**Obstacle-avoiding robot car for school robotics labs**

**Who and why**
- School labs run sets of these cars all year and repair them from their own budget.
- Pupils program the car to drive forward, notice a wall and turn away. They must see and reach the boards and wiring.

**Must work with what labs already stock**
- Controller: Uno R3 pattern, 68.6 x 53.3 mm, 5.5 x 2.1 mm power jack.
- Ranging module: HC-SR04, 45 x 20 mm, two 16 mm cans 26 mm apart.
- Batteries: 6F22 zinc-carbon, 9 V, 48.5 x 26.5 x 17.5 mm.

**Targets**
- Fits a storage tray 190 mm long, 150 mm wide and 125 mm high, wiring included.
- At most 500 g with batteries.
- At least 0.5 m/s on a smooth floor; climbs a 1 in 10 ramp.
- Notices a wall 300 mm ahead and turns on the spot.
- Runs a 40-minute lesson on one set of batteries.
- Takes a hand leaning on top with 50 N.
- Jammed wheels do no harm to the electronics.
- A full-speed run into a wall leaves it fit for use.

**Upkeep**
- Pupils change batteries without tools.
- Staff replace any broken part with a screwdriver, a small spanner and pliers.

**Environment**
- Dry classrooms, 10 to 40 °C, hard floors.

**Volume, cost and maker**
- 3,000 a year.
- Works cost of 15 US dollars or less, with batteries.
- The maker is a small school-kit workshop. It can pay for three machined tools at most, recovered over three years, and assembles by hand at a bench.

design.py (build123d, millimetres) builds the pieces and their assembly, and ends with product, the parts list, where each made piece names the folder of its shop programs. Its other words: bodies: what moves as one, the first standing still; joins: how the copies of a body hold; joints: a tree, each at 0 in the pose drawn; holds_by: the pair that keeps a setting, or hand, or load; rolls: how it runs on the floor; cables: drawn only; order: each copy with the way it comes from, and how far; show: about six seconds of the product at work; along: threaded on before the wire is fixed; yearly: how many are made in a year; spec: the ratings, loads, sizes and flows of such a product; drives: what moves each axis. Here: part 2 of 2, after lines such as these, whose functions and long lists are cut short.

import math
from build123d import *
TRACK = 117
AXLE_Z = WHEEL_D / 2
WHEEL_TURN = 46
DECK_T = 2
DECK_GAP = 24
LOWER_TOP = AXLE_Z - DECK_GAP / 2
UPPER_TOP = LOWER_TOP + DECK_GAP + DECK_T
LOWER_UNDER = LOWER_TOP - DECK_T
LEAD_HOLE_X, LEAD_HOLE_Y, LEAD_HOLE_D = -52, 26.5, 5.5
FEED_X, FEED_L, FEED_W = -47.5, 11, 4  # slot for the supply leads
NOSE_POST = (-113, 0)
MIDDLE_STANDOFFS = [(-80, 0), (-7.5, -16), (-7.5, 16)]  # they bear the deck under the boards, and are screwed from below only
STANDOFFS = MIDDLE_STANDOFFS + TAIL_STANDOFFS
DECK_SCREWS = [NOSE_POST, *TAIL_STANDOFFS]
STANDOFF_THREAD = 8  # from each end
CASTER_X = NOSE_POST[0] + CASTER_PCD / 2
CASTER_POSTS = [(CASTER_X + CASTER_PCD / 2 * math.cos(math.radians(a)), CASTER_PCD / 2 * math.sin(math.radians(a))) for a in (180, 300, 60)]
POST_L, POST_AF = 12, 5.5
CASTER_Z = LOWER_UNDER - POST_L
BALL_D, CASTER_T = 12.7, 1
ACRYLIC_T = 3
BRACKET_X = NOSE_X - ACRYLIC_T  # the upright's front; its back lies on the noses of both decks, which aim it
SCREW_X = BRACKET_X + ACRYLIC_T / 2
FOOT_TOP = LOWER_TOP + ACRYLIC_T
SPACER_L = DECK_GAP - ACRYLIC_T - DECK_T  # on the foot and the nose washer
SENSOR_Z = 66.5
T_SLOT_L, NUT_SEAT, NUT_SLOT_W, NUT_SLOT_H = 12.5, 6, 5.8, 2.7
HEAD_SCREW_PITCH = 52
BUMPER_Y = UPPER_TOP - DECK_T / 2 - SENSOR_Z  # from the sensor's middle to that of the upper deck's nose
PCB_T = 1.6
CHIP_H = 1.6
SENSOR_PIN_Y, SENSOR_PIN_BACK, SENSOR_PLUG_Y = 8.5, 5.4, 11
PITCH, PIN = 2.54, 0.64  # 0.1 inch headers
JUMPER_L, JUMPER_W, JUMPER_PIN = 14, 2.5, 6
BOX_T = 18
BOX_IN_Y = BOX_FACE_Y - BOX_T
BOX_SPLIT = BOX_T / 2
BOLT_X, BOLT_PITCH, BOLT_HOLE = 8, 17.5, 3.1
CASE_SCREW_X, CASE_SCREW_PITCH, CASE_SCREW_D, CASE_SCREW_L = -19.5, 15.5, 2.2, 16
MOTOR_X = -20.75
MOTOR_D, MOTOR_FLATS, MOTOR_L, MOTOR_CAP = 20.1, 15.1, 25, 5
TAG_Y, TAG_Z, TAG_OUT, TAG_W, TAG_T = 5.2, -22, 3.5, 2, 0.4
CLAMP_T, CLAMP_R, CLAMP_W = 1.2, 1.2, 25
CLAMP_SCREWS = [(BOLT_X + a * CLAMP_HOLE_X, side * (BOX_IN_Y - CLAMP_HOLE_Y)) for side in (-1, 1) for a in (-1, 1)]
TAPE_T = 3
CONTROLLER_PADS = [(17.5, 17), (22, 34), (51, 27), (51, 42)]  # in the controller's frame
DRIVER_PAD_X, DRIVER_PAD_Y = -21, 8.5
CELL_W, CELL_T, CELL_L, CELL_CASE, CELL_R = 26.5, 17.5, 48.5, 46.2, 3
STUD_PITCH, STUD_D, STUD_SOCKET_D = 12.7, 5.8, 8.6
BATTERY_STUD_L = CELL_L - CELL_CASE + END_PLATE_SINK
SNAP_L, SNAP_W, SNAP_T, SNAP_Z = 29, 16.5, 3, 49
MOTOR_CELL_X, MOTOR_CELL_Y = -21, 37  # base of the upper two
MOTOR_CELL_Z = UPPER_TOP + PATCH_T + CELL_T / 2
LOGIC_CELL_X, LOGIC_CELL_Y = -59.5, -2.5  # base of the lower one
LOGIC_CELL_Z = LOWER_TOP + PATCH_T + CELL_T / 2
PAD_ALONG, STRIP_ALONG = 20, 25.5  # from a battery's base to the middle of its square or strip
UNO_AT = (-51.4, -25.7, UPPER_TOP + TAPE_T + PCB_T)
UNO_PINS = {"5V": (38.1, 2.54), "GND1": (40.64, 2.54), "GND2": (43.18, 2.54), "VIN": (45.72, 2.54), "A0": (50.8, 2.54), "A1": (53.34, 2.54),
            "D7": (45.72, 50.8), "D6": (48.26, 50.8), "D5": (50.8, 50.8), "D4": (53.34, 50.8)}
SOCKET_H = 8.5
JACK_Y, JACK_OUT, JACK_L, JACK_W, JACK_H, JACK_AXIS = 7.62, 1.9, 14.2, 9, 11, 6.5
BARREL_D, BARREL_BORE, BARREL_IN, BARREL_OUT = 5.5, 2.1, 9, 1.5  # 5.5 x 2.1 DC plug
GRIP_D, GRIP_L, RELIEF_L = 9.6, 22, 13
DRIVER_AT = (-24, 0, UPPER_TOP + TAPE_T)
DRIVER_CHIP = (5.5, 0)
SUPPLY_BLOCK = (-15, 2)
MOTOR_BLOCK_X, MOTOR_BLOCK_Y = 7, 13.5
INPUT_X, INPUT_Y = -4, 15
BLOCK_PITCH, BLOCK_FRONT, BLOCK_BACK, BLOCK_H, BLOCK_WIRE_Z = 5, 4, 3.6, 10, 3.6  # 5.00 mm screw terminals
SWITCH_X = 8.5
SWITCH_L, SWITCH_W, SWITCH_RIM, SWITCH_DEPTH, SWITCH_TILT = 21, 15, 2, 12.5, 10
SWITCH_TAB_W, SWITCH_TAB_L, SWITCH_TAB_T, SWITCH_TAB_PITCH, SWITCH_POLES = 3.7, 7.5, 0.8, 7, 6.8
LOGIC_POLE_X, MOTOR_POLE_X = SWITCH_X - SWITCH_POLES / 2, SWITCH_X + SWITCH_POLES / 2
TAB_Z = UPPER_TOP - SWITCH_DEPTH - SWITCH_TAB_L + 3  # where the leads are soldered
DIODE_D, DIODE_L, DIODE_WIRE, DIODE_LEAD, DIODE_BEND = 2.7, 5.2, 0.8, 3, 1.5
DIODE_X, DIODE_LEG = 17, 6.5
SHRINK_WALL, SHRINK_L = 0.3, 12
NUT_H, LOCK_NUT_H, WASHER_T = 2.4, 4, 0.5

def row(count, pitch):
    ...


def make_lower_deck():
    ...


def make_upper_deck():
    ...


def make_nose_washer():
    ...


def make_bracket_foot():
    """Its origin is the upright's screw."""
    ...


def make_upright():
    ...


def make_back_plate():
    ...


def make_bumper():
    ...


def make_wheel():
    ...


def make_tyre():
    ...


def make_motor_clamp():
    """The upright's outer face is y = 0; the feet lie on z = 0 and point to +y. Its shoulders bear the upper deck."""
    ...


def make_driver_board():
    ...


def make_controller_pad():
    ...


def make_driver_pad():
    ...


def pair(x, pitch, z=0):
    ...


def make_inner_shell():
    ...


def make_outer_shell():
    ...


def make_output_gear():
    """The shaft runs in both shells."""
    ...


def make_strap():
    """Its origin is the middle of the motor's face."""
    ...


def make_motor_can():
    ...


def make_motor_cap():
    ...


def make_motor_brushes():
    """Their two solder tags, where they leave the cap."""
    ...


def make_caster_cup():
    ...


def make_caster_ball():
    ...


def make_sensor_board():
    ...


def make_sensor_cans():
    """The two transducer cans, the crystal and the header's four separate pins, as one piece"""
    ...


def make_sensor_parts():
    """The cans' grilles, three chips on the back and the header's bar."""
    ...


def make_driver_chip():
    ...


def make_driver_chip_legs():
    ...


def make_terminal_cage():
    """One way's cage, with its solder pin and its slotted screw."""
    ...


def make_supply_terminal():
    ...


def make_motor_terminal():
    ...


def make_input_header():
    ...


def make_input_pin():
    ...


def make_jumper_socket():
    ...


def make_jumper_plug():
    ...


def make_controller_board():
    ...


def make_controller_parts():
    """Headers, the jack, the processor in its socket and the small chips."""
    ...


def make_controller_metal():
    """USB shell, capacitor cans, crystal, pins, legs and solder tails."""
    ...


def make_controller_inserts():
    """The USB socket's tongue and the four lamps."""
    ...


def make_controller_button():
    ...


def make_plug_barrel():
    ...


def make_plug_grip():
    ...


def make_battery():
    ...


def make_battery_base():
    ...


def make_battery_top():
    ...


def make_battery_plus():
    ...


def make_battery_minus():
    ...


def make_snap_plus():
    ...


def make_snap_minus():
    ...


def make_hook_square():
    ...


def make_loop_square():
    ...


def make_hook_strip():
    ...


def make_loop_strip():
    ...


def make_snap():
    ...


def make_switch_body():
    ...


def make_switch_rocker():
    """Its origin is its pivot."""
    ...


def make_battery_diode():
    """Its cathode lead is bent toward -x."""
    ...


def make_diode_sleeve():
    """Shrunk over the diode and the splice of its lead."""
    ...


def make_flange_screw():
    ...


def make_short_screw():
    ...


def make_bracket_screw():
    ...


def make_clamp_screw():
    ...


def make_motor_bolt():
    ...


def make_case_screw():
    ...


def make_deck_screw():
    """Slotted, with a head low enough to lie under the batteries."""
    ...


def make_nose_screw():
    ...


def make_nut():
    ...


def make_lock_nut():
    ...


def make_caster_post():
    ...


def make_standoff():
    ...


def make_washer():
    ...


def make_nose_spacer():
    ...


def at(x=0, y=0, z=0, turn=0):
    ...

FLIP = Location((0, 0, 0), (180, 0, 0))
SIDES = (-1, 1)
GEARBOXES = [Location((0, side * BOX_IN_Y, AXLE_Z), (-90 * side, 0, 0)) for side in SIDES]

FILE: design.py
SENSOR = Location(Plane(origin=(BRACKET_X + ACRYLIC_T, 0, SENSOR_Z), x_dir=(0, -1, 0), z_dir=(-1, 0, 0)))
BACK_PLATE_Z = -PCB_T - CHIP_H - ACRYLIC_T
UNO = at(*UNO_AT, turn=90)
JACK = UNO * Location(Plane(origin=(-JACK_OUT, JACK_Y, JACK_AXIS), x_dir=(0, 1, 0), z_dir=(-1, 0, 0)))
DRIVER = at(*DRIVER_AT) * at(z=PCB_T)
SUPPLY_TERMINAL = DRIVER * at(*SUPPLY_BLOCK, turn=-90)
MOTOR_TERMINALS = [DRIVER * at(MOTOR_BLOCK_X, side * MOTOR_BLOCK_Y, turn=90 + 90 * side) for side in SIDES]
INPUTS = [DRIVER * at(INPUT_X, side * INPUT_Y) for side in SIDES]
MOTOR_CELLS = [Location(Plane(origin=(MOTOR_CELL_X, side * MOTOR_CELL_Y, MOTOR_CELL_Z), x_dir=(0, -1, 0), z_dir=(1, 0, 0))) for side in SIDES]
LOGIC_CELL = Location(Plane(origin=(LOGIC_CELL_X, LOGIC_CELL_Y, LOGIC_CELL_Z), x_dir=(-1, 0, 0), z_dir=(0, -1, 0)))
CELLS = [*MOTOR_CELLS, LOGIC_CELL]
SWITCH = at(SWITCH_X, 0, UPPER_TOP, turn=-90)
DIODES = [Location(Plane(origin=(DIODE_X, side * (DIODE_LEAD + (SWITCH_TAB_T + DIODE_WIRE) / 2) - SWITCH_TAB_PITCH, TAB_Z), x_dir=(1, 0, 0), z_dir=(0, side, 0))) for side in SIDES]
SENSOR_SOCKETS = [at(BRACKET_X + ACRYLIC_T + SENSOR_PIN_BACK, y, SENSOR_Z + SENSOR_PLUG_Y, turn=90) for y in row(4, PITCH)]
INPUT_SOCKETS = [INPUTS[k] * at(x, 0, PITCH, turn=180) for k, x in ((1, -PITCH), (1, 0), (0, PITCH), (0, 0))]
UNO_PLUGS = {name: UNO * at(x, y, SOCKET_H) for name, (x, y) in UNO_PINS.items()}


def in_gearboxes(*places):
    return [box * place for box in GEARBOXES for place in places]


def abreast(places, count, pitch):
    return [place * at(x) for place in places for x in row(count, pitch)]


def copies(piece, places):
    return [place * piece for place in places]


if __name__ == "__main__":
    motors = in_gearboxes(at(MOTOR_X))
    wheels = in_gearboxes(at(z=TRACK / 2 - BOX_IN_Y, turn=WHEEL_TURN))
    lock_nuts = [*in_gearboxes(*[at(*p) * FLIP for p in pair(BOLT_X, BOLT_PITCH, -CLAMP_T)]), *[at(x, y, LOWER_TOP + CLAMP_T) for x, y in CLAMP_SCREWS]]
    nuts = [*[SENSOR * at(x, 0, BACK_PLATE_Z) * FLIP for x in row(2, HEAD_SCREW_PITCH)], at(SCREW_X, 0, FOOT_TOP + NUT_SEAT)]
    short_screws = [at(x, y, LOWER_TOP) for x, y in CASTER_POSTS[1:]] + [at(x, y, LOWER_UNDER) * FLIP for x, y in STANDOFFS]
    bracket_screws = [SENSOR * at(x, 0, ACRYLIC_T + WASHER_T) for x in row(2, HEAD_SCREW_PITCH)] + [at(SCREW_X, 0, LOWER_TOP) * FLIP]
    squares = [at(MOTOR_CELL_X + PAD_ALONG, side * MOTOR_CELL_Y, UPPER_TOP) for side in SIDES]
    strip = at(LOGIC_CELL_X, LOGIC_CELL_Y - STRIP_ALONG, LOWER_TOP)
    under_caster = [at(x, y, CASTER_Z - CASTER_T) * FLIP for x, y in CASTER_POSTS]
    assembly = Compound(children=[
        at(z=LOWER_UNDER) * make_lower_deck(),  # Lower deck-1
        at(z=UPPER_TOP - DECK_T) * make_upper_deck(),  # Upper deck-1
        at(*NOSE_POST, FOOT_TOP) * make_nose_washer(),  # Nose washer-1
        at(SCREW_X, 0, LOWER_TOP) * make_bracket_foot(),  # Bracket foot-1
        SENSOR * make_upright(),  # Upright-1
        SENSOR * at(z=BACK_PLATE_Z) * make_back_plate(),  # Back plate-1
        SENSOR * at(0, BUMPER_Y, ACRYLIC_T) * make_bumper(),  # Bumper-1
        *copies(make_wheel(), wheels),  # Wheel
        *copies(make_tyre(), wheels),  # Tyre
        *copies(make_inner_shell(), GEARBOXES),  # Inner shell
        *copies(make_outer_shell(), GEARBOXES),  # Outer shell
        *copies(make_strap(), motors),  # Strap
        *copies(make_output_gear(), in_gearboxes(at(turn=WHEEL_TURN))),  # Output gear
        *copies(make_motor_clamp(), [at(BOLT_X, side * BOX_IN_Y, LOWER_TOP, 90 + 90 * side) for side in SIDES]),  # Motor clamp
        *copies(make_motor_can(), motors),  # Motor can
        *copies(make_motor_cap(), motors),  # Motor cap
        *copies(make_motor_brushes(), motors),  # Motor brushes
        at(CASTER_X, 0, CASTER_Z) * make_caster_cup(),  # Caster cup-1
        at(CASTER_X, 0, BALL_D / 2) * make_caster_ball(),  # Caster ball-1
        *copies(make_caster_post(), [at(x, y, CASTER_Z) for x, y in CASTER_POSTS]),  # Caster post
        SENSOR * make_sensor_board(),  # Sensor board-1
        SENSOR * make_sensor_cans(),  # Sensor cans-1
        SENSOR * make_sensor_parts(),  # Sensor parts-1
        UNO * make_controller_board(),  # Controller board-1
        UNO * make_controller_parts(),  # Controller parts-1
        UNO * make_controller_metal(),  # Controller metal-1
        UNO * make_controller_inserts(),  # Controller inserts-1
        UNO * make_controller_button(),  # Controller button-1
        JACK * make_plug_barrel(),  # Plug barrel-1
        JACK * make_plug_grip(),  # Plug grip-1
        at(*DRIVER_AT) * make_driver_board(),  # Driver board-1
        DRIVER * at(*DRIVER_CHIP) * make_driver_chip(),  # Driver chip-1
        DRIVER * at(*DRIVER_CHIP) * make_driver_chip_legs(),  # Driver chip legs-1
        SUPPLY_TERMINAL * make_supply_terminal(),  # Supply terminal-1
        *copies(make_terminal_cage(), abreast([SUPPLY_TERMINAL], 3, BLOCK_PITCH)),  # Supply terminal cage
        *copies(make_motor_terminal(), MOTOR_TERMINALS),  # Motor terminal
        *copies(make_terminal_cage(), abreast(MOTOR_TERMINALS, 2, BLOCK_PITCH)),  # Motor terminal cage
        *copies(make_input_header(), INPUTS),  # Input header
        *copies(make_input_pin(), abreast(INPUTS, 3, PITCH)),  # Input pin
        *copies(make_jumper_socket(), SENSOR_SOCKETS + INPUT_SOCKETS),  # Jumper socket
        *copies(make_jumper_plug(), UNO_PLUGS.values()),  # Jumper plug
        *copies(make_battery(), MOTOR_CELLS),  # Motor battery
        LOGIC_CELL * make_battery(),  # Logic battery-1
        *copies(make_battery_base(), CELLS),  # Battery base
        *copies(make_battery_top(), CELLS),  # Battery top
        *copies(make_battery_plus(), [cell * at(STUD_PITCH / 2, 0, CELL_L - BATTERY_STUD_L) for cell in CELLS]),  # Battery plus
        *copies(make_battery_minus(), [cell * at(-STUD_PITCH / 2, 0, CELL_L - BATTERY_STUD_L) for cell in CELLS]),  # Battery minus
        *copies(make_snap(), CELLS),  # Snap
        *copies(make_snap_plus(), [cell * at(STUD_PITCH / 2, 0, SNAP_Z) * FLIP for cell in CELLS]),  # Plus contact
        *copies(make_snap_minus(), [cell * at(-STUD_PITCH / 2, 0, SNAP_Z) * FLIP for cell in CELLS]),  # Minus contact
        SWITCH * make_switch_body(),  # Switch body-1
        SWITCH * Location((0, 0, SWITCH_RIM / 2), (0, -SWITCH_TILT, 0)) * make_switch_rocker(),  # Switch rocker-1
        *copies(make_battery_diode(), DIODES),  # Battery diode
        *copies(make_diode_sleeve(), DIODES),  # Diode sleeve
        *copies(make_hook_square(), squares),  # Hook square
        *copies(make_loop_square(), squares),  # Loop square
        strip * make_hook_strip(),  # Hook strip-1
        strip * make_loop_strip(),  # Loop strip-1
        *copies(make_controller_pad(), [UNO * at(x, y, -PCB_T - TAPE_T) for x, y in CONTROLLER_PADS]),  # Controller pad
        *copies(make_driver_pad(), [at(DRIVER_PAD_X, side * DRIVER_PAD_Y, UPPER_TOP) for side in SIDES]),  # Driver pad
        *copies(make_standoff(), [at(x, y, LOWER_TOP) for x, y in STANDOFFS]),  # Standoff
        at(*NOSE_POST, FOOT_TOP + DECK_T) * make_nose_spacer(),  # Nose spacer-1
        under_caster[0] * make_nose_screw(),  # Nose screw-1
        *copies(make_deck_screw(), [at(x, y, UPPER_TOP) for x, y in DECK_SCREWS]),  # Deck screw
        *copies(make_clamp_screw(), [at(x, y, LOWER_UNDER) * FLIP for x, y in CLAMP_SCREWS]),  # Clamp screw
        *copies(make_short_screw(), short_screws),  # Short screw
        *copies(make_flange_screw(), under_caster[1:]),  # Flange screw
        *copies(make_bracket_screw(), bracket_screws),  # Bracket screw
        *copies(make_motor_bolt(), in_gearboxes(*[at(*p) for p in pair(BOLT_X, BOLT_PITCH, BOX_T)])),  # Motor bolt
        *copies(make_case_screw(), in_gearboxes(*[at(*p) for p in pair(CASE_SCREW_X, CASE_SCREW_PITCH, BOX_T)])),  # Case screw
        *copies(make_washer(), [SENSOR * at(x, 0, ACRYLIC_T) for x in row(2, HEAD_SCREW_PITCH)]),  # Washer
        *copies(make_nut(), nuts),  # Nut
        *copies(make_lock_nut(), lock_nuts),  # Lock nut
    ])


# Wiring. A wire leaves and enters each end along that end's axis.

JUMPER_D, LEAD_D, PLUG_LEAD_D = 1.4, 1.3, 1.8
Z_UP, Z_DOWN, AHEAD, ASTERN, LEFT, RIGHT = (0, 0, 1), (0, 0, -1), (-1, 0, 0), (1, 0, 0), (0, -1, 0), (0, 1, 0)


def point(place, x=0, y=0, z=0):
    return tuple((place * at(x, y, z)).position)


def wire(colour, d, leaves, points, enters):
    spots = [Vector(p) for p in points]
    ways = [leaves, *[((b - a).normalized() + (c - b).normalized()).normalized() for a, b, c in zip(spots, spots[1:], spots[2:])], enters]
    return {"d": d, "finish": f"{colour} plastic", "through": [["chassis", [round(v, 2) for v in p], [round(v, 3) for v in way]] for p, way in zip(spots, ways)]}


def strand(ribbon, k):
    """The k-th wire of a ribbon, given as points of its first wire, each with the way across."""
    return [Vector(p) + Vector(across).normalized() * k * JUMPER_D for p, across in ribbon]


def jumper(colour, first, between, last):
    return wire(colour, JUMPER_D, Z_UP, [point(first, z=JUMPER_L - 2), point(first, z=JUMPER_L + 1), *between, point(last, z=JUMPER_L + 1), point(last, z=JUMPER_L - 2)], Z_DOWN)


SENSOR_RIBBON = [((-114, -2, 101), (0, 1, 0)), ((-106, 0, 107), (0, 1, 0)), ((-96, 0, 109.5), (0.2, 1, -0.3)), ((-87, -2, 109.5), (0.4, 1, -0.6)), ((-78, -6, 106.5), (0.5, 0.8, -0.7)),
                 ((-70.5, -12, 101.5), (0.6, 0.7, -0.6)), ((-65, -17.5, 93.5), (0.7, 0.7, -0.5)), ((-64.5, -22, 84), (0.7, 0.7, -0.5)), ((-70, -25, 74.5), (0.7, 0.7, -0.4)),
                 ((-78, -24, 68), (0.7, 0.7, -0.4)), ((-87, -17.5, 66), (0.7, 0.7, -0.4)), ((-91.5, -7.5, 67), (0.7, 0.7, -0.3)), ((-90, 4, 72), (0.2, 1, -0.3)), ((-81.5, 11.5, 78.5), (-0.2, 1, -0.2))]
DRIVE_RIBBON = [((-99, 18, 83), (0, 1, 0.2)), ((-91, 16, 88), (0, 1, 0.5)), ((-81, 10, 91.5), (0, 0.7, 1)), ((-72, 3, 96), (-0.2, 0.6, 1)), ((-64, 0, 99), (-0.3, 0.8, 0.6)),
                ((-59, 3, 95), (-0.5, 0.9, 0.3)), ((-62, 5, 88.5), (-0.5, 0.9, 0.3)), ((-70, 4, 84.5), (-0.2, 1, 0.2)), ((-78, 4, 86), (-0.1, 1, 0)), ((-81, 6, 93), (-0.2, 1, 0)),
                ((-76, 10, 99), (-0.2, 1, 0)), ((-65.5, 13.5, 94.5), (0.3, 1, 0.4)), ((-54.5, 9.5, 89), (0.4, 0.6, 1)), ((-47, 3, 85), (0.4, 0.3, 1))]
WIRE_Z = point(DRIVER, z=BLOCK_WIRE_Z)[2]
RUN_Z = UPPER_TOP - DECK_T - 3.5  # the supply leads pass between the motors at this height
LOW_Z = LOWER_TOP + 2.5  # and the logic leads at this one


def to_supply(y, lift=0):
    """From between the motors up through the feed slot into the supply terminal."""
    x, r, z = FEED_X, 5, WIRE_Z + lift
    return [(-14, y, RUN_Z), (x + r + 4, y, RUN_Z), (x + r, y, RUN_Z), (x + 0.3 * r, y, RUN_Z + 0.3 * r), (x, y, RUN_Z + r), (x, y, z - r),
            (x + 0.3 * r, y, z - 0.3 * r), (x + r, y, z), (point(SUPPLY_TERMINAL)[0], y, z)]


def from_snap(side, off):
    """From an upper snap's lower edge down behind the deck."""
    x, y = MOTOR_CELL_X + SNAP_Z + 0.8, side * MOTOR_CELL_Y + off
    return [(x, y, MOTOR_CELL_Z - SNAP_W / 2), (x - 0.5, y - side, 46), (x - 3 - 1.5 * side * off, y - 8 * side, 39)]


def link(colour, pin, run_x, pole, lift):
    """From the controller's power header in an arch, down behind it, and along to a pole of the supply terminal."""
    x, y, z = point(UNO_PLUGS[pin], z=JUMPER_L + 1)
    end_x, end_y, end_z = point(SUPPLY_TERMINAL, pole * BLOCK_PITCH, 0, BLOCK_WIRE_Z + lift)
    r, way = 4.5, math.asin((run_x - x) / 9)
    arch = [(x + r * (1 - math.cos(a)) * math.sin(way), y + r * (1 - math.cos(a)) * math.cos(way), z + r * math.sin(a)) for a in map(math.radians, range(0, 181, 45))]
    far = arch[-1][1]
    return wire(colour, LEAD_D, Z_UP, [(x, y, z - 3), *arch, (run_x, far - 1, 67), (run_x, far - 6, end_z + 3), (run_x, end_y + 6, end_z + 0.7), (run_x + 1.7, end_y + 1.7, end_z + 0.2),
                                       (end_x - BLOCK_FRONT, end_y, end_z), (end_x, end_y, end_z)], ASTERN)


def motor_lead(colour, side, tag, pole, off, over_deck):
    """From a motor's tag up through the deck, and back along it into its terminal. It keeps close under the deck, clear of the lower battery."""
    x, y, r = LEAD_HOLE_X + 1.35, side * (LEAD_HOLE_Y + off), 4
    tag_y, low = side * (BOX_IN_Y + TAG_Z), UPPER_TOP - DECK_T / 2 - r + 0.6
    pole_x, mouth = point(DRIVER, MOTOR_BLOCK_X + pole * BLOCK_PITCH / 2)[0], MOTOR_BLOCK_Y + BLOCK_FRONT
    points = [(MOTOR_X - MOTOR_FLATS / 2 - TAG_OUT, tag_y, AXLE_Z + tag * TAG_Y), (-36.5, tag_y + 3 * side, 36 + 4.5 * tag), (-37.5, y - 8.5 * side, 39.5 + 2.5 * tag), (-40.5, y - 2 * side, 43.2 + 0.6 * tag),
              (x + r, y, low), (x + 0.3 * r, y, low + 0.3 * r), (x, y, low + r), (x + 0.3 * r, y, low + 1.7 * r), (x + r, y, low + 2 * r), *[(a, side * b, c) for a, b, c in over_deck],
              (pole_x - 1.4, side * (mouth + 3), WIRE_Z - 0.6), (pole_x, side * (mouth - 0.5), WIRE_Z), (pole_x, side * MOTOR_BLOCK_Y, WIRE_Z)]
    return wire(colour, LEAD_D, AHEAD, points, (0, -side, 0))


def from_lower_snap(off):
    """From the lower snap's rear end in between the battery and the gearbox."""
    return [(LOGIC_CELL_X + SNAP_L / 2, LOGIC_CELL_Y - SNAP_Z - 0.7, LOGIC_CELL_Z - 1 + off), (-39.5, -49.8, 31.7 + off), (-37.3, -43.5, 30 + off)]


def to_plug(off):
    """From under the upper deck, behind the lower battery, out in a loop to the plug."""
    x, y, z = point(JACK, -off, 0, BARREL_OUT + GRIP_L + RELIEF_L)
    return [(-42 + off, -44, 43.5), (-46 + off, -53 - off / 2, 45), (x + 6.5 + off / 3, y + 3 - off / 2, 46), (x + 2.3, y - 3.8, 48.6), (x + 0.5, y - 5.9, 53.9), (x, y - 4.1, z - 1.8), (x, y + 0.4, z), (x, y + RELIEF_L - 1, z)]


def anode(side):
    """Into a diode's sleeve, to the end of its lead."""
    return [point(DIODES[SIDES.index(side)], z=z) for z in (SHRINK_L, DIODE_L + DIODE_LEAD)]


# Logic rail: lower battery, 9 V, 0.1 A. Its red lead goes through the rocker's front pole to the plug in the controller's jack; its black lead goes straight there.
# From VIN a red link feeds J1.1, where the driver makes its own 5 V, 0.035 A, and pulls its enable pins up; so its logic stays up when the motor rail sags.
# Sensor rail: the controller's 5 V pin, 0.015 A, by the violet jumper; black returns, grey is trigger on A0, white is echo on A1.
# Motor rail: two upper batteries of about 12 ohms, 9 V open, 7.5 V at the 0.18 A of running and 5.6 V at the 0.51 A of a start or of both wheels stalled.
# Each red lead has its own Schottky diode ahead of the joint, so neither battery charges the other, a reversed snap passes nothing, and a loose snap is dead.
# The rocker's rear pole, which stops both drives, then feeds J1.3 and F1, a 0.5 A resettable fuse; black leads and the ground link share J1.2. With the rocker off nothing draws current.
# Left motor: D5 and D4 by green and blue to J4, L293D outputs 1 and 2, F2, J2, two leads. Right motor: D7 and D6 by orange and yellow to J5, outputs 3 and 4, F3, J3, two leads.
# The 12 ohm windings hold a channel under its 0.6 A: 0.26 A with both wheels stalled (1.2 W in the chip, 110 C inside), 0.33 A with one, and 0.46 A at most on alkaline blocks.
# F2 and F3 are resettable fuses that hold 0.2 A and trip by 0.4 A, so they end a stall on alkaline blocks.
# All three batteries work well above the 0.03 A that zinc-carbon blocks give steadily, so they run down fast.
# There are no brakes and no encoders.
CABLES = [
    jumper("#b98ad6", SENSOR_SOCKETS[0], [*strand(SENSOR_RIBBON, 0), (-69, 13, 82), (-59.5, 13, 82.5)], UNO_PLUGS["5V"]),
    jumper("#a8a8b0", SENSOR_SOCKETS[1], [*strand(SENSOR_RIBBON, 1), (-70, 19, 82), (-59.5, 24, 82.5)], UNO_PLUGS["A0"]),
    jumper("white", SENSOR_SOCKETS[2], [*strand(SENSOR_RIBBON, 2), (-70, 21.5, 82.5), (-59.5, 26.5, 82.5)], UNO_PLUGS["A1"]),
    jumper("black", SENSOR_SOCKETS[3], [*strand(SENSOR_RIBBON, 3), (-70, 17, 79), (-59.5, 17.5, 82)], UNO_PLUGS["GND2"]),
    jumper("#ff8055", UNO_PLUGS["D7"], [*strand(DRIVE_RIBBON, 0), (-41, 4, 82.5), (-33, 11.5, 78.5)], INPUT_SOCKETS[0]),
    jumper("#eeee40", UNO_PLUGS["D6"], [*strand(DRIVE_RIBBON, 1), (-39.5, 3.5, 83.5), (-30.5, 11, 79)], INPUT_SOCKETS[1]),
    jumper("#00a583", UNO_PLUGS["D5"], [*strand(DRIVE_RIBBON, 2), (-38, -2, 84), (-29, -10.5, 78)], INPUT_SOCKETS[2]),
    jumper("#1450b4", UNO_PLUGS["D4"], [*strand(DRIVE_RIBBON, 3), (-38.5, -2.5, 85.5), (-30.5, -11, 79)], INPUT_SOCKETS[3]),
    link("black", "GND1", -49.6, 0, 0.8),
    link("red", "VIN", -47.8, -1, 0),
    wire("red", LEAD_D, RIGHT, [(MOTOR_POLE_X, SWITCH_TAB_T / 2, TAB_Z), (10.3, 4.2, 32.8), (5.5, 5.8, 34), (0, 3.5, 35), (-4, -0.5, 37.5), (-8.5, -2.6, 40.3), *to_supply(-3)], ASTERN),
    wire("red", LEAD_D, Z_DOWN, [*from_snap(-1, -1)[:2], (27.6, -34, 39), (25.3, -29.3, 33.8), (21.5, -27.2, 32.2), (18.3, -25.9, 32), *anode(-1)], RIGHT),
    wire("red", LEAD_D, Z_DOWN, [*from_snap(1, 1), (21, 22.5, 34), (17.6, 15, 32.3), *anode(1)], LEFT),
    wire("black", LEAD_D, Z_DOWN, [*from_snap(-1, 1), (26, -16, 32), (23, -4, 28), (16, 5, 27.5), (6, 8, 29.5), (-2, 6.5, 33), (-6.5, 3, 38.5), *to_supply(1.3, -0.6)], ASTERN),
    wire("black", LEAD_D, Z_DOWN, [*from_snap(1, -1), (24, 19, 32), (16, 12, 28.5), (6, 10, 29.5), (-2.5, 8, 33), (-7, 4.5, 38.5), *to_supply(2.7, -0.6)], ASTERN),
    *[motor_lead("red", side, -side, -1, 0.8, [(-38, 26.5, 51.5), (-28, 24.5, 55)]) for side in SIDES],
    *[motor_lead("black", side, side, 1, -0.8, [(-38, 25, 50.5), (-28, 23.8, 50.5), (-20.5, 22.8, 53.6)]) for side in SIDES],
    wire("red", PLUG_LEAD_D, ASTERN, [*from_lower_snap(-1.1), (-37, -34, 26.5), (-37, -20, LOW_Z), (-36.5, -9, LOW_Z), (-33.5, -3.2, LOW_Z), (-27, -1.1, LOW_Z), (-14, -1.3, LOW_Z + 0.3), (-5, -5, 29.5),
                                      (LOGIC_POLE_X - SWITCH_TAB_W / 2, -SWITCH_TAB_PITCH, TAB_Z)], ASTERN),
    wire("red", PLUG_LEAD_D, AHEAD, [(LOGIC_POLE_X - SWITCH_TAB_W / 2, 0, TAB_Z), (-5, 0.6, 29.5), (-14, 1.1, LOW_Z + 0.3), (-28, 1.1, LOW_Z), (-36.5, -2, LOW_Z), (-41, -10, LOW_Z + 0.5),
                                     (-42.5, -22, 30), (-42.8, -34, 39), *to_plug(-1.1)], RIGHT),
    wire("black", PLUG_LEAD_D, ASTERN, [*from_lower_snap(1.1), (-36.5, -36.5, 30.5), (-36.3, -31.8, 32.8), (-36.7, -30.3, 37.2), (-38, -32.5, 41.5), (-39.5, -37.5, 43.3), *to_plug(1.1)], RIGHT),
]


def made(folder, material, finish, **more):
    return {"folder": folder, "material": material, "finish": finish, **more}


def bought(name, material, finish, grams, **more):
    return {"bought": name, "material": material, "finish": finish, "grams": grams, **more}


def tapped(start, end):
    return {"male": False, "d": 3, "pitch": 0.5, "from": [0, 0, start], "to": [0, 0, end]}


def named(piece, *numbers):
    return [f"{piece}-{n}" for n in numbers]


def put(names, way=None, travel=30, **more):
    return {"put": [names] if isinstance(names, str) else names, **({"from": way, "travel": travel} if way else {}), **more}


MOTOR = "BO gear motor 1:48, L-shaped, 4.5-9 V, 12 ohm winding; at 6 V 190 rpm and 0.07 A free, 0.07 N m and 0.5 A stalled"
CONTROLLER = "Uno R3 controller module, 7-12 V 0.5 W"
RANGER = "HC-SR04 ultrasonic sensor module, 5 V 15 mA"
CASTER = "ball castor 12.7, flange with 3 screws, steel ball"
BATTERY = "6F22 zinc-carbon battery, 9 V, 0.35 Ah, with rolled jacket"
SNAP = "snap connector for 6F22, with leads"
PLUG = "DC barrel plug 5.5 x 2.1, 24 V 2.5 A"
ROCKER = "KCD1-104 rocker switch with hollow red rocker, 21 x 15, cut-out 19.2 x 13, 2-pole, 4 solder tabs, 250 V 6 A"
CHIP = "L293D motor driver chip in a DIP-16 socket, 0.6 A a channel"
BLOCK = "MX126 screw terminal block, {} ways at 5 mm, 300 V 10 A"
HEADER = "three-way male pin strip, 2.54 mm, 3 A"
STANDOFF = "hexagon standoff M3 x {}, female-female, 5.5 across flats, brass"
NAMES = ("left", "right")
STALL_TORQUE = 0.11  # N m at the wheel, with the full 9 V on the motor
GEARMOTOR_PARTS = ["Inner shell", "Outer shell", "Strap", "Output gear", "Motor can", "Motor cap", "Motor brushes"]
SENSOR_UNIT = ["Sensor board-1", "Sensor cans-1", "Sensor parts-1"]
CONTROLLER_UNIT = [f"Controller {part}-1" for part in ("board", "parts", "metal", "inserts", "button")]
JACKETS = ["Motor battery-1", "Motor battery-2", "Logic battery-1"]
PADS = ["square-1", "square-2", "strip-1"]
FOAM_PADS = {"Controller board-1": named("Controller pad", 1, 2, 3, 4), "Driver board-1": named("Driver pad", 1, 2)}


def gearmotor_steps(n):
    out, inward, two = (0, SIDES[n - 1], 0), (0, -SIDES[n - 1], 0), (2 * n - 1, 2 * n)
    return [
        put([f"{part}-{n}" for part in GEARMOTOR_PARTS] + named("Case screw", *two)),
        put(named("Motor bolt", *two), out),
        put(f"Motor clamp-{n}", inward, 12),
        put(named("Lock nut", *two), inward, 12),
    ]


def battery_steps(n, loop, path, snap_way):
    return [{"group": f"battery {n}", "steps": [put([JACKETS[n - 1], *[f"Battery {part}-{n}" for part in ("base", "top", "plus", "minus")]]), put(loop, Z_DOWN, 10)]},
            put(f"@battery {n}", path=path),
            put([f"Snap-{n}", f"Plus contact-{n}", f"Minus contact-{n}"], snap_way, 10)]


product = {
    "name": "Obstacle-avoiding robot car",
    "yearly": 3000,
    "pieces": {
        "Lower deck": made("lower_deck", "MDF", "#cfa078 MDF"),
        "Upper deck": made("upper_deck", "MDF", "#cfa078 MDF"),
        "Nose washer": made("nose_washer", "MDF", "#cfa078 MDF"),
        "Bracket foot": made("bracket_foot", "acrylic", "black plastic"),
        "Upright": made("upright", "acrylic", "black plastic"),
        "Back plate": made("back_plate", "acrylic", "black plastic"),
        "Bumper": made("bumper", "foam", "black foam"),
        "Wheel": made("wheel", "ABS", "#d42a3c plastic"),
        "Tyre": made("tyre", "rubber NR", "black rubber"),
        "Motor clamp": made("motor_clamp", "steel DC01", "zinc steel"),
        "Driver board": made("driver_board", "FR4", "#2f8a55 plastic"),
        "Controller pad": made("controller_pad", "foam", "white foam"),
        "Driver pad": made("driver_pad", "foam", "white foam"),
        "Inner shell": bought(MOTOR, "abs", "#e8c018 plastic", 5.4),
        "Outer shell": bought(MOTOR, "abs", "#e8c018 plastic", 4.6),
        "Strap": bought(MOTOR, "pvc", "clear", 0.6, flexible=True),
        "Output gear": bought(MOTOR, "nylon", "white plastic", 1.2),
        "Motor can": bought(MOTOR, "zinc steel", "zinc steel", 15.6),
        "Motor cap": bought(MOTOR, "nylon", "white plastic", 1.3),
        "Motor brushes": bought(MOTOR, "phosphor bronze", "brass", 0.05),
        "Case screw": bought(MOTOR, "zinc steel", "zinc steel", 0.5),
        "Caster cup": bought(CASTER, "zinc steel", "zinc steel", 7),
        "Caster ball": bought(CASTER, "bearing steel", "chrome", 8.4),
        "Caster post": bought(STANDOFF.format(POST_L), "brass", "brass", 2.1, threads=[tapped(0, POST_L)]),
        "Sensor board": bought(RANGER, "FR4", "#1c5a96 plastic", 2.7),
        "Sensor cans": bought(RANGER, "aluminium", "aluminium", 5),
        "Sensor parts": bought(RANGER, "epoxy", "#262626 plastic", 0.8),
        "Controller board": bought(CONTROLLER, "FR4", "#123468 plastic", 11),
        "Controller parts": bought(CONTROLLER, "pbt", "black plastic", 8.5),
        "Controller metal": bought(CONTROLLER, "nickel steel", "nickel", 5.2),
        "Controller inserts": bought(CONTROLLER, "pbt", "white plastic", 0.3),
        "Controller button": bought(CONTROLLER, "pbt", "#b03040 plastic", 0.02),
        "Plug barrel": bought(PLUG, "brass", "nickel", 1.5),
        "Plug grip": bought(PLUG, "pvc", "black plastic", 2),
        "Driver chip": bought(CHIP, "epoxy", "black plastic", 1.6),
        "Driver chip legs": bought(CHIP, "brass, tinned", "tin", 0.4),
        "Supply terminal": bought(BLOCK.format(3), "pa66", "#48b878 plastic", 0.8),
        "Supply terminal cage": bought(BLOCK.format(3), "brass, tinned", "tin", 0.6),
        "Motor terminal": bought(BLOCK.format(2), "pa66", "#48b878 plastic", 0.5),
        "Motor terminal cage": bought(BLOCK.format(2), "brass, tinned", "tin", 0.6),
        "Input header": bought(HEADER, "pbt", "black plastic", 0.06),
        "Input pin": bought(HEADER, "brass", "gold", 0.04),
        "Jumper socket": bought("jumper wire connector, female, 2.54 mm, 3 A", "pbt and brass", "black plastic", 0.15),
        "Jumper plug": bought("jumper wire connector, male, 2.54 mm, 3 A", "pbt and brass", "black plastic", 0.17),
        "Motor battery": bought(BATTERY, "steel case with cells", "#1446c0 paint", 35.4),
        "Logic battery": bought(BATTERY, "steel case with cells", "white paint", 35.4),
        "Battery base": bought(BATTERY, "pp", "black plastic", 0.3),
        "Battery top": bought(BATTERY, "pp", "black plastic", 0.3),
        "Battery plus": bought(BATTERY, "nickel steel", "nickel", 0.5),
        "Battery minus": bought(BATTERY, "nickel steel", "nickel", 0.5),
        "Snap": bought(SNAP, "pvc", "#1a8ce0 plastic", 1.4),
        "Plus contact": bought(SNAP, "nickel steel", "nickel", 0.5),
        "Minus contact": bought(SNAP, "nickel steel", "nickel", 0.5),
        "Switch body": bought(ROCKER, "pa66", "black plastic", 2.8),
        "Switch rocker": bought(ROCKER, "pa66", "#e03848 plastic", 0.9),
        "Battery diode": bought("1N5819 Schottky diode, DO-41, 40 V 1 A", "copper, tinned", "tin", 0.2),
        "Diode sleeve": bought("heat-shrink sleeve 4.8 mm, 2:1, 12 long", "polyolefin", "black plastic", 0.05),
        "Hook square": bought("self-adhesive hook square 25 x 25, low profile", "nylon", "white plastic", 0.3),
        "Loop square": bought("self-adhesive loop square 25 x 25, low profile", "fabric", "white fabric", 0.2),
        "Hook strip": bought("self-adhesive hook strip 25 x 8, low profile", "nylon", "white plastic", 0.1),
        "Loop strip": bought("self-adhesive loop strip 25 x 8, low profile", "fabric", "white fabric", 0.07),
        "Standoff": bought(STANDOFF.format(DECK_GAP), "brass", "brass", 4.6, threads=[tapped(0, STANDOFF_THREAD), tapped(DECK_GAP, DECK_GAP - STANDOFF_THREAD)]),
        "Nose spacer": bought(f"round standoff M3 x {SPACER_L}, tapped through, outside 6, nylon", "pa6", "natural white nylon", 0.46, threads=[tapped(0, SPACER_L)]),
        "Nose screw": {"bought": "ISO7045 M3x30"},
        "Deck screw": bought("slotted pan head screw M3 x 8, head 1.8 high", "zinc steel", "zinc steel", 0.75, threads=[{"male": True, "d": 3, "pitch": 0.5, "from": [0, 0, 0], "to": [0, 0, -8]}]),
        "Clamp screw": {"bought": "ISO7045 M3x8"},
        "Short screw": {"bought": "ISO7045 M3x6"},
        "Flange screw": {"bought": "ISO7045 M3x5"},
        "Bracket screw": {"bought": "ISO7045 M3x14"},
        "Motor bolt": {"bought": "ISO7045 M3x25"},
        "Washer": {"bought": "ISO7089 M3"},
        "Nut": {"bought": "ISO4032 M3"},
        "Lock nut": {"bought": "ISO10511 M3"},
    },
    "bodies": {
        "chassis": ["Lower deck-1"],
        **{f"{name} wheel": [f"{piece}-{n}" for piece in ("Wheel", "Tyre", "Output gear")] for n, name in enumerate(NAMES, 1)},
        "ball": ["Caster ball-1"],
        "rocker": ["Switch rocker-1"],
    },
    "joins": [
        *[[f"Wheel-{n}", f"Output gear-{n}", "press"] for n in (1, 2)],
        *[[f"Tyre-{n}", f"Wheel-{n}", "press"] for n in (1, 2)],  # stretched on over the bead
        *[[f"Hook {pad}", f"{deck} deck-1", "glue"] for pad, deck in zip(PADS, ("Upper", "Upper", "Lower"))],
        *[[f"Loop {pad}", jacket, "glue"] for pad, jacket in zip(PADS, JACKETS)],  # self-adhesive; it comes away with the battery
        *[[f"Loop {pad}", f"Hook {pad}", "snap"] for pad in PADS],  # hook and loop, which peels apart by hand
        *[[pad, other, "glue"] for board, pads in FOAM_PADS.items() for pad in pads for other in ("Upper deck-1", board)],  # double-sided foam tape
        *[[f"{pole.title()} contact-{n}", f"Battery {pole}-{n}", "press"] for n in (1, 2, 3) for pole in ("plus", "minus")],
        *[[f"Jumper socket-{n}", pins, "press"] for n, pins in enumerate(4 * ["Sensor cans-1"] + named("Input pin", 4, 5, 3, 2), 1)],
        *[[f"Jumper plug-{n}", "Controller parts-1", "press"] for n in range(1, len(UNO_PINS) + 1)],
        ["Plug barrel-1", "Controller parts-1", "press"],
        *[[part, "Driver board-1", "solder"] for part in ["Driver chip legs-1", *named("Supply terminal cage", 1, 2, 3), *named("Motor terminal cage", 1, 2, 3, 4), *named("Input pin", *range(1, 7))]],
        ["Bumper-1", "Upright-1", "glue"],  # self-adhesive
        ["Switch body-1", "Upper deck-1", "snap"],
        *[[f"Battery diode-{n}", "Switch body-1", "solder"] for n in (1, 2)],
        *[[f"Diode sleeve-{n}", f"Battery diode-{n}", "press"] for n in (1, 2)],  # shrunk on
    ],

    "joints": [
        *[{"name": f"{name} wheel", "type": "hinge", "on": "chassis", "moves": f"{name} wheel", "at": [0, side * (BOX_IN_Y + BOX_SPLIT), AXLE_Z], "axis": [0, -1, 0]} for name, side in zip(NAMES, SIDES)],
        {"name": "caster", "type": "hinge", "on": "chassis", "moves": "ball", "at": [CASTER_X, 0, BALL_D / 2], "axis": [0, -1, 0]},  # the ball turns any way
        {"name": "switch", "type": "hinge", "on": "chassis", "moves": "rocker", "at": [SWITCH_X, 0, UPPER_TOP + SWITCH_RIM / 2], "axis": [1, 0, 0], "range": [0, 2 * SWITCH_TILT],
         "holds_by": ["Switch rocker-1", "Switch body-1"]},  # by the switch's own over-centre spring
    ],
    # On the fitted batteries, with both wheels driven: 9 V less 0.35 V in a diode and 2 V in the bridge, over 26 ohms, gives 0.26 A and the peak; the rated torque takes 0.19 A.
    # Running free, 5.9 V reaches each motor, which gives 187 rpm.
    "drives": [{"joint": f"{name} wheel", "by": [f"Outer shell-{n}", f"Output gear-{n}"], "rated": 0.02, "peak": 0.03, "speed": 1100, "brake": False} for n, name in enumerate(NAMES, 1)],
    "rolls": {"along": [-1, 0, 0], "wheels": [["left wheel", "Tyre-1"], ["right wheel", "Tyre-2"], ["caster", "Caster ball-1"]]},
    "cables": CABLES,
    # Screws and plain nuts take a drop of low-strength cyanoacrylate thread lock, the kind that doesn't craze acrylic.
    # The motor and supply leads are fed through the upper deck before it is screwed down; the switch's tabs are soldered from the rear.
    "order": [
        put("Lower deck-1"),
        *[step for n, name in enumerate(NAMES, 1) for step in (
            {"group": f"{name} gearmotor", "steps": gearmotor_steps(n)},
            put(f"@{name} gearmotor", Z_UP),
            put(named("Clamp screw", 2 * n - 1, 2 * n), Z_DOWN, 15),
            put(named("Lock nut", 2 * n + 3, 2 * n + 4), Z_UP))],
        {"group": "caster", "steps": [put(["Caster cup-1", "Caster ball-1"]), put(["Nose screw-1", *named("Flange screw", 1, 2)], Z_DOWN, 35), put(named("Caster post", 1, 2, 3), Z_UP, 35)]},
        put("@caster", Z_DOWN),  # the nose screw now stands up through the deck, as the pilot of the foot, the washer and the spacer
        put(named("Short screw", 1, 2), Z_UP),
        put(named("Standoff", 1, 2, 3, 4, 5), Z_UP),
        put(named("Short screw", 3, 4, 5, 6, 7), Z_DOWN, 15),
        put("Hook strip-1", Z_UP),
        put("Bracket foot-1", Z_UP),
        put("Nose washer-1", Z_UP),
        {"group": "sensor head", "steps": [
            put("Upright-1"), put(SENSOR_UNIT, ASTERN), put("Back plate-1", ASTERN), put(named("Washer", 1, 2), AHEAD), put(named("Bracket screw", 1, 2), AHEAD),
            put(named("Nut", 1, 2), ASTERN, 10)]},  # to 0.03 N m, and thread-locked: the back plate is the spring that holds the module, with 50 N a screw and 14 MPa in it
        put("@sensor head", Z_UP),
        put("Nut-3", AHEAD, 10),
        put("Bracket screw-3", Z_DOWN, 20),
        put("Bumper-1", AHEAD),
        put("Nose spacer-1", Z_UP, 60),  # screwed down, it clamps the foot, while the upright's tabs lie on the deck's nose
        put("Upper deck-1", path=[[0, 0, 3], [12, 0, 0], [0, 0, 50]]),  # lowered onto the clamps' tenons; the clamps are pressed in against it, and only then are their screws tightened
        put(named("Deck screw", 1, 2, 3), Z_UP, 60),
        put(["Switch body-1", "Switch rocker-1"], Z_UP),
        *[step for n, side in enumerate(SIDES, 1) for step in (
            {"group": f"sleeved diode {n}", "steps": [put(f"Battery diode-{n}"), put(f"Diode sleeve-{n}", (0, side, 0), 15)]},
            put(f"@sleeved diode {n}", ASTERN, 20))],
        {"group": "driver", "steps": [
            put("Driver board-1"), put(["Driver chip-1", "Driver chip legs-1"], Z_UP), put(["Supply terminal-1", *named("Supply terminal cage", 1, 2, 3)], Z_UP),
            *[put([f"Motor terminal-{n}", *named("Motor terminal cage", 2 * n - 1, 2 * n)], Z_UP) for n in (1, 2)],
            *[put([f"Input header-{n}", *named("Input pin", 3 * n - 2, 3 * n - 1, 3 * n)], Z_UP) for n in (1, 2)]]},
        *[put(pads, Z_UP) for pads in FOAM_PADS.values()],
        put("@driver", Z_UP),
        put(CONTROLLER_UNIT, Z_UP, 40),
        put(named("Hook square", 1, 2), Z_UP),
        *[step for n in (1, 2) for step in battery_steps(n, f"Loop square-{n}", [[0, 0, 30]], ASTERN)],
        *battery_steps(3, "Loop strip-1", [[0, 0, 1.5], [0, -60, 0]], LEFT),  # slid in from the left above the hooks, and pressed down
        *[put(f"Jumper socket-{n}", Z_UP) for n in range(1, 9)],
        *[put(f"Jumper plug-{n}", Z_UP) for n in range(1, len(UNO_PINS) + 1)],
        put(["Plug barrel-1", "Plug grip-1"], LEFT),
        *[step for n, name in enumerate(NAMES, 1) for step in (
            {"group": f"{name} tyred wheel", "steps": [put(f"Wheel-{n}"), put(f"Tyre-{n}", (0, SIDES[n - 1], 0), 15)]},
            put(f"@{name} tyred wheel", (0, SIDES[n - 1], 0), 20))],
    ],
    "show": [
        {"move": {"switch": 2 * SWITCH_TILT}, "seconds": 0.5},
        {"move": {"roll": 220}, "seconds": 2},
        {"move": {"roll": 110}, "seconds": 1.5},
        {"move": {"roll": 330}, "seconds": 2},
    ],
    "spec": {"size": [181, None, None], "grams": 390, "volts": 9,
             "loads": [{"joint": f"{name} wheel", "newton_metres": STALL_TORQUE} for name in NAMES]
             + [{"on": "Upper deck-1", "newtons": 50, "way": [0, 0, -1], "at": [*MIDDLE_STANDOFFS[1], UPPER_TOP]}]},  # a hand that leans on it
}
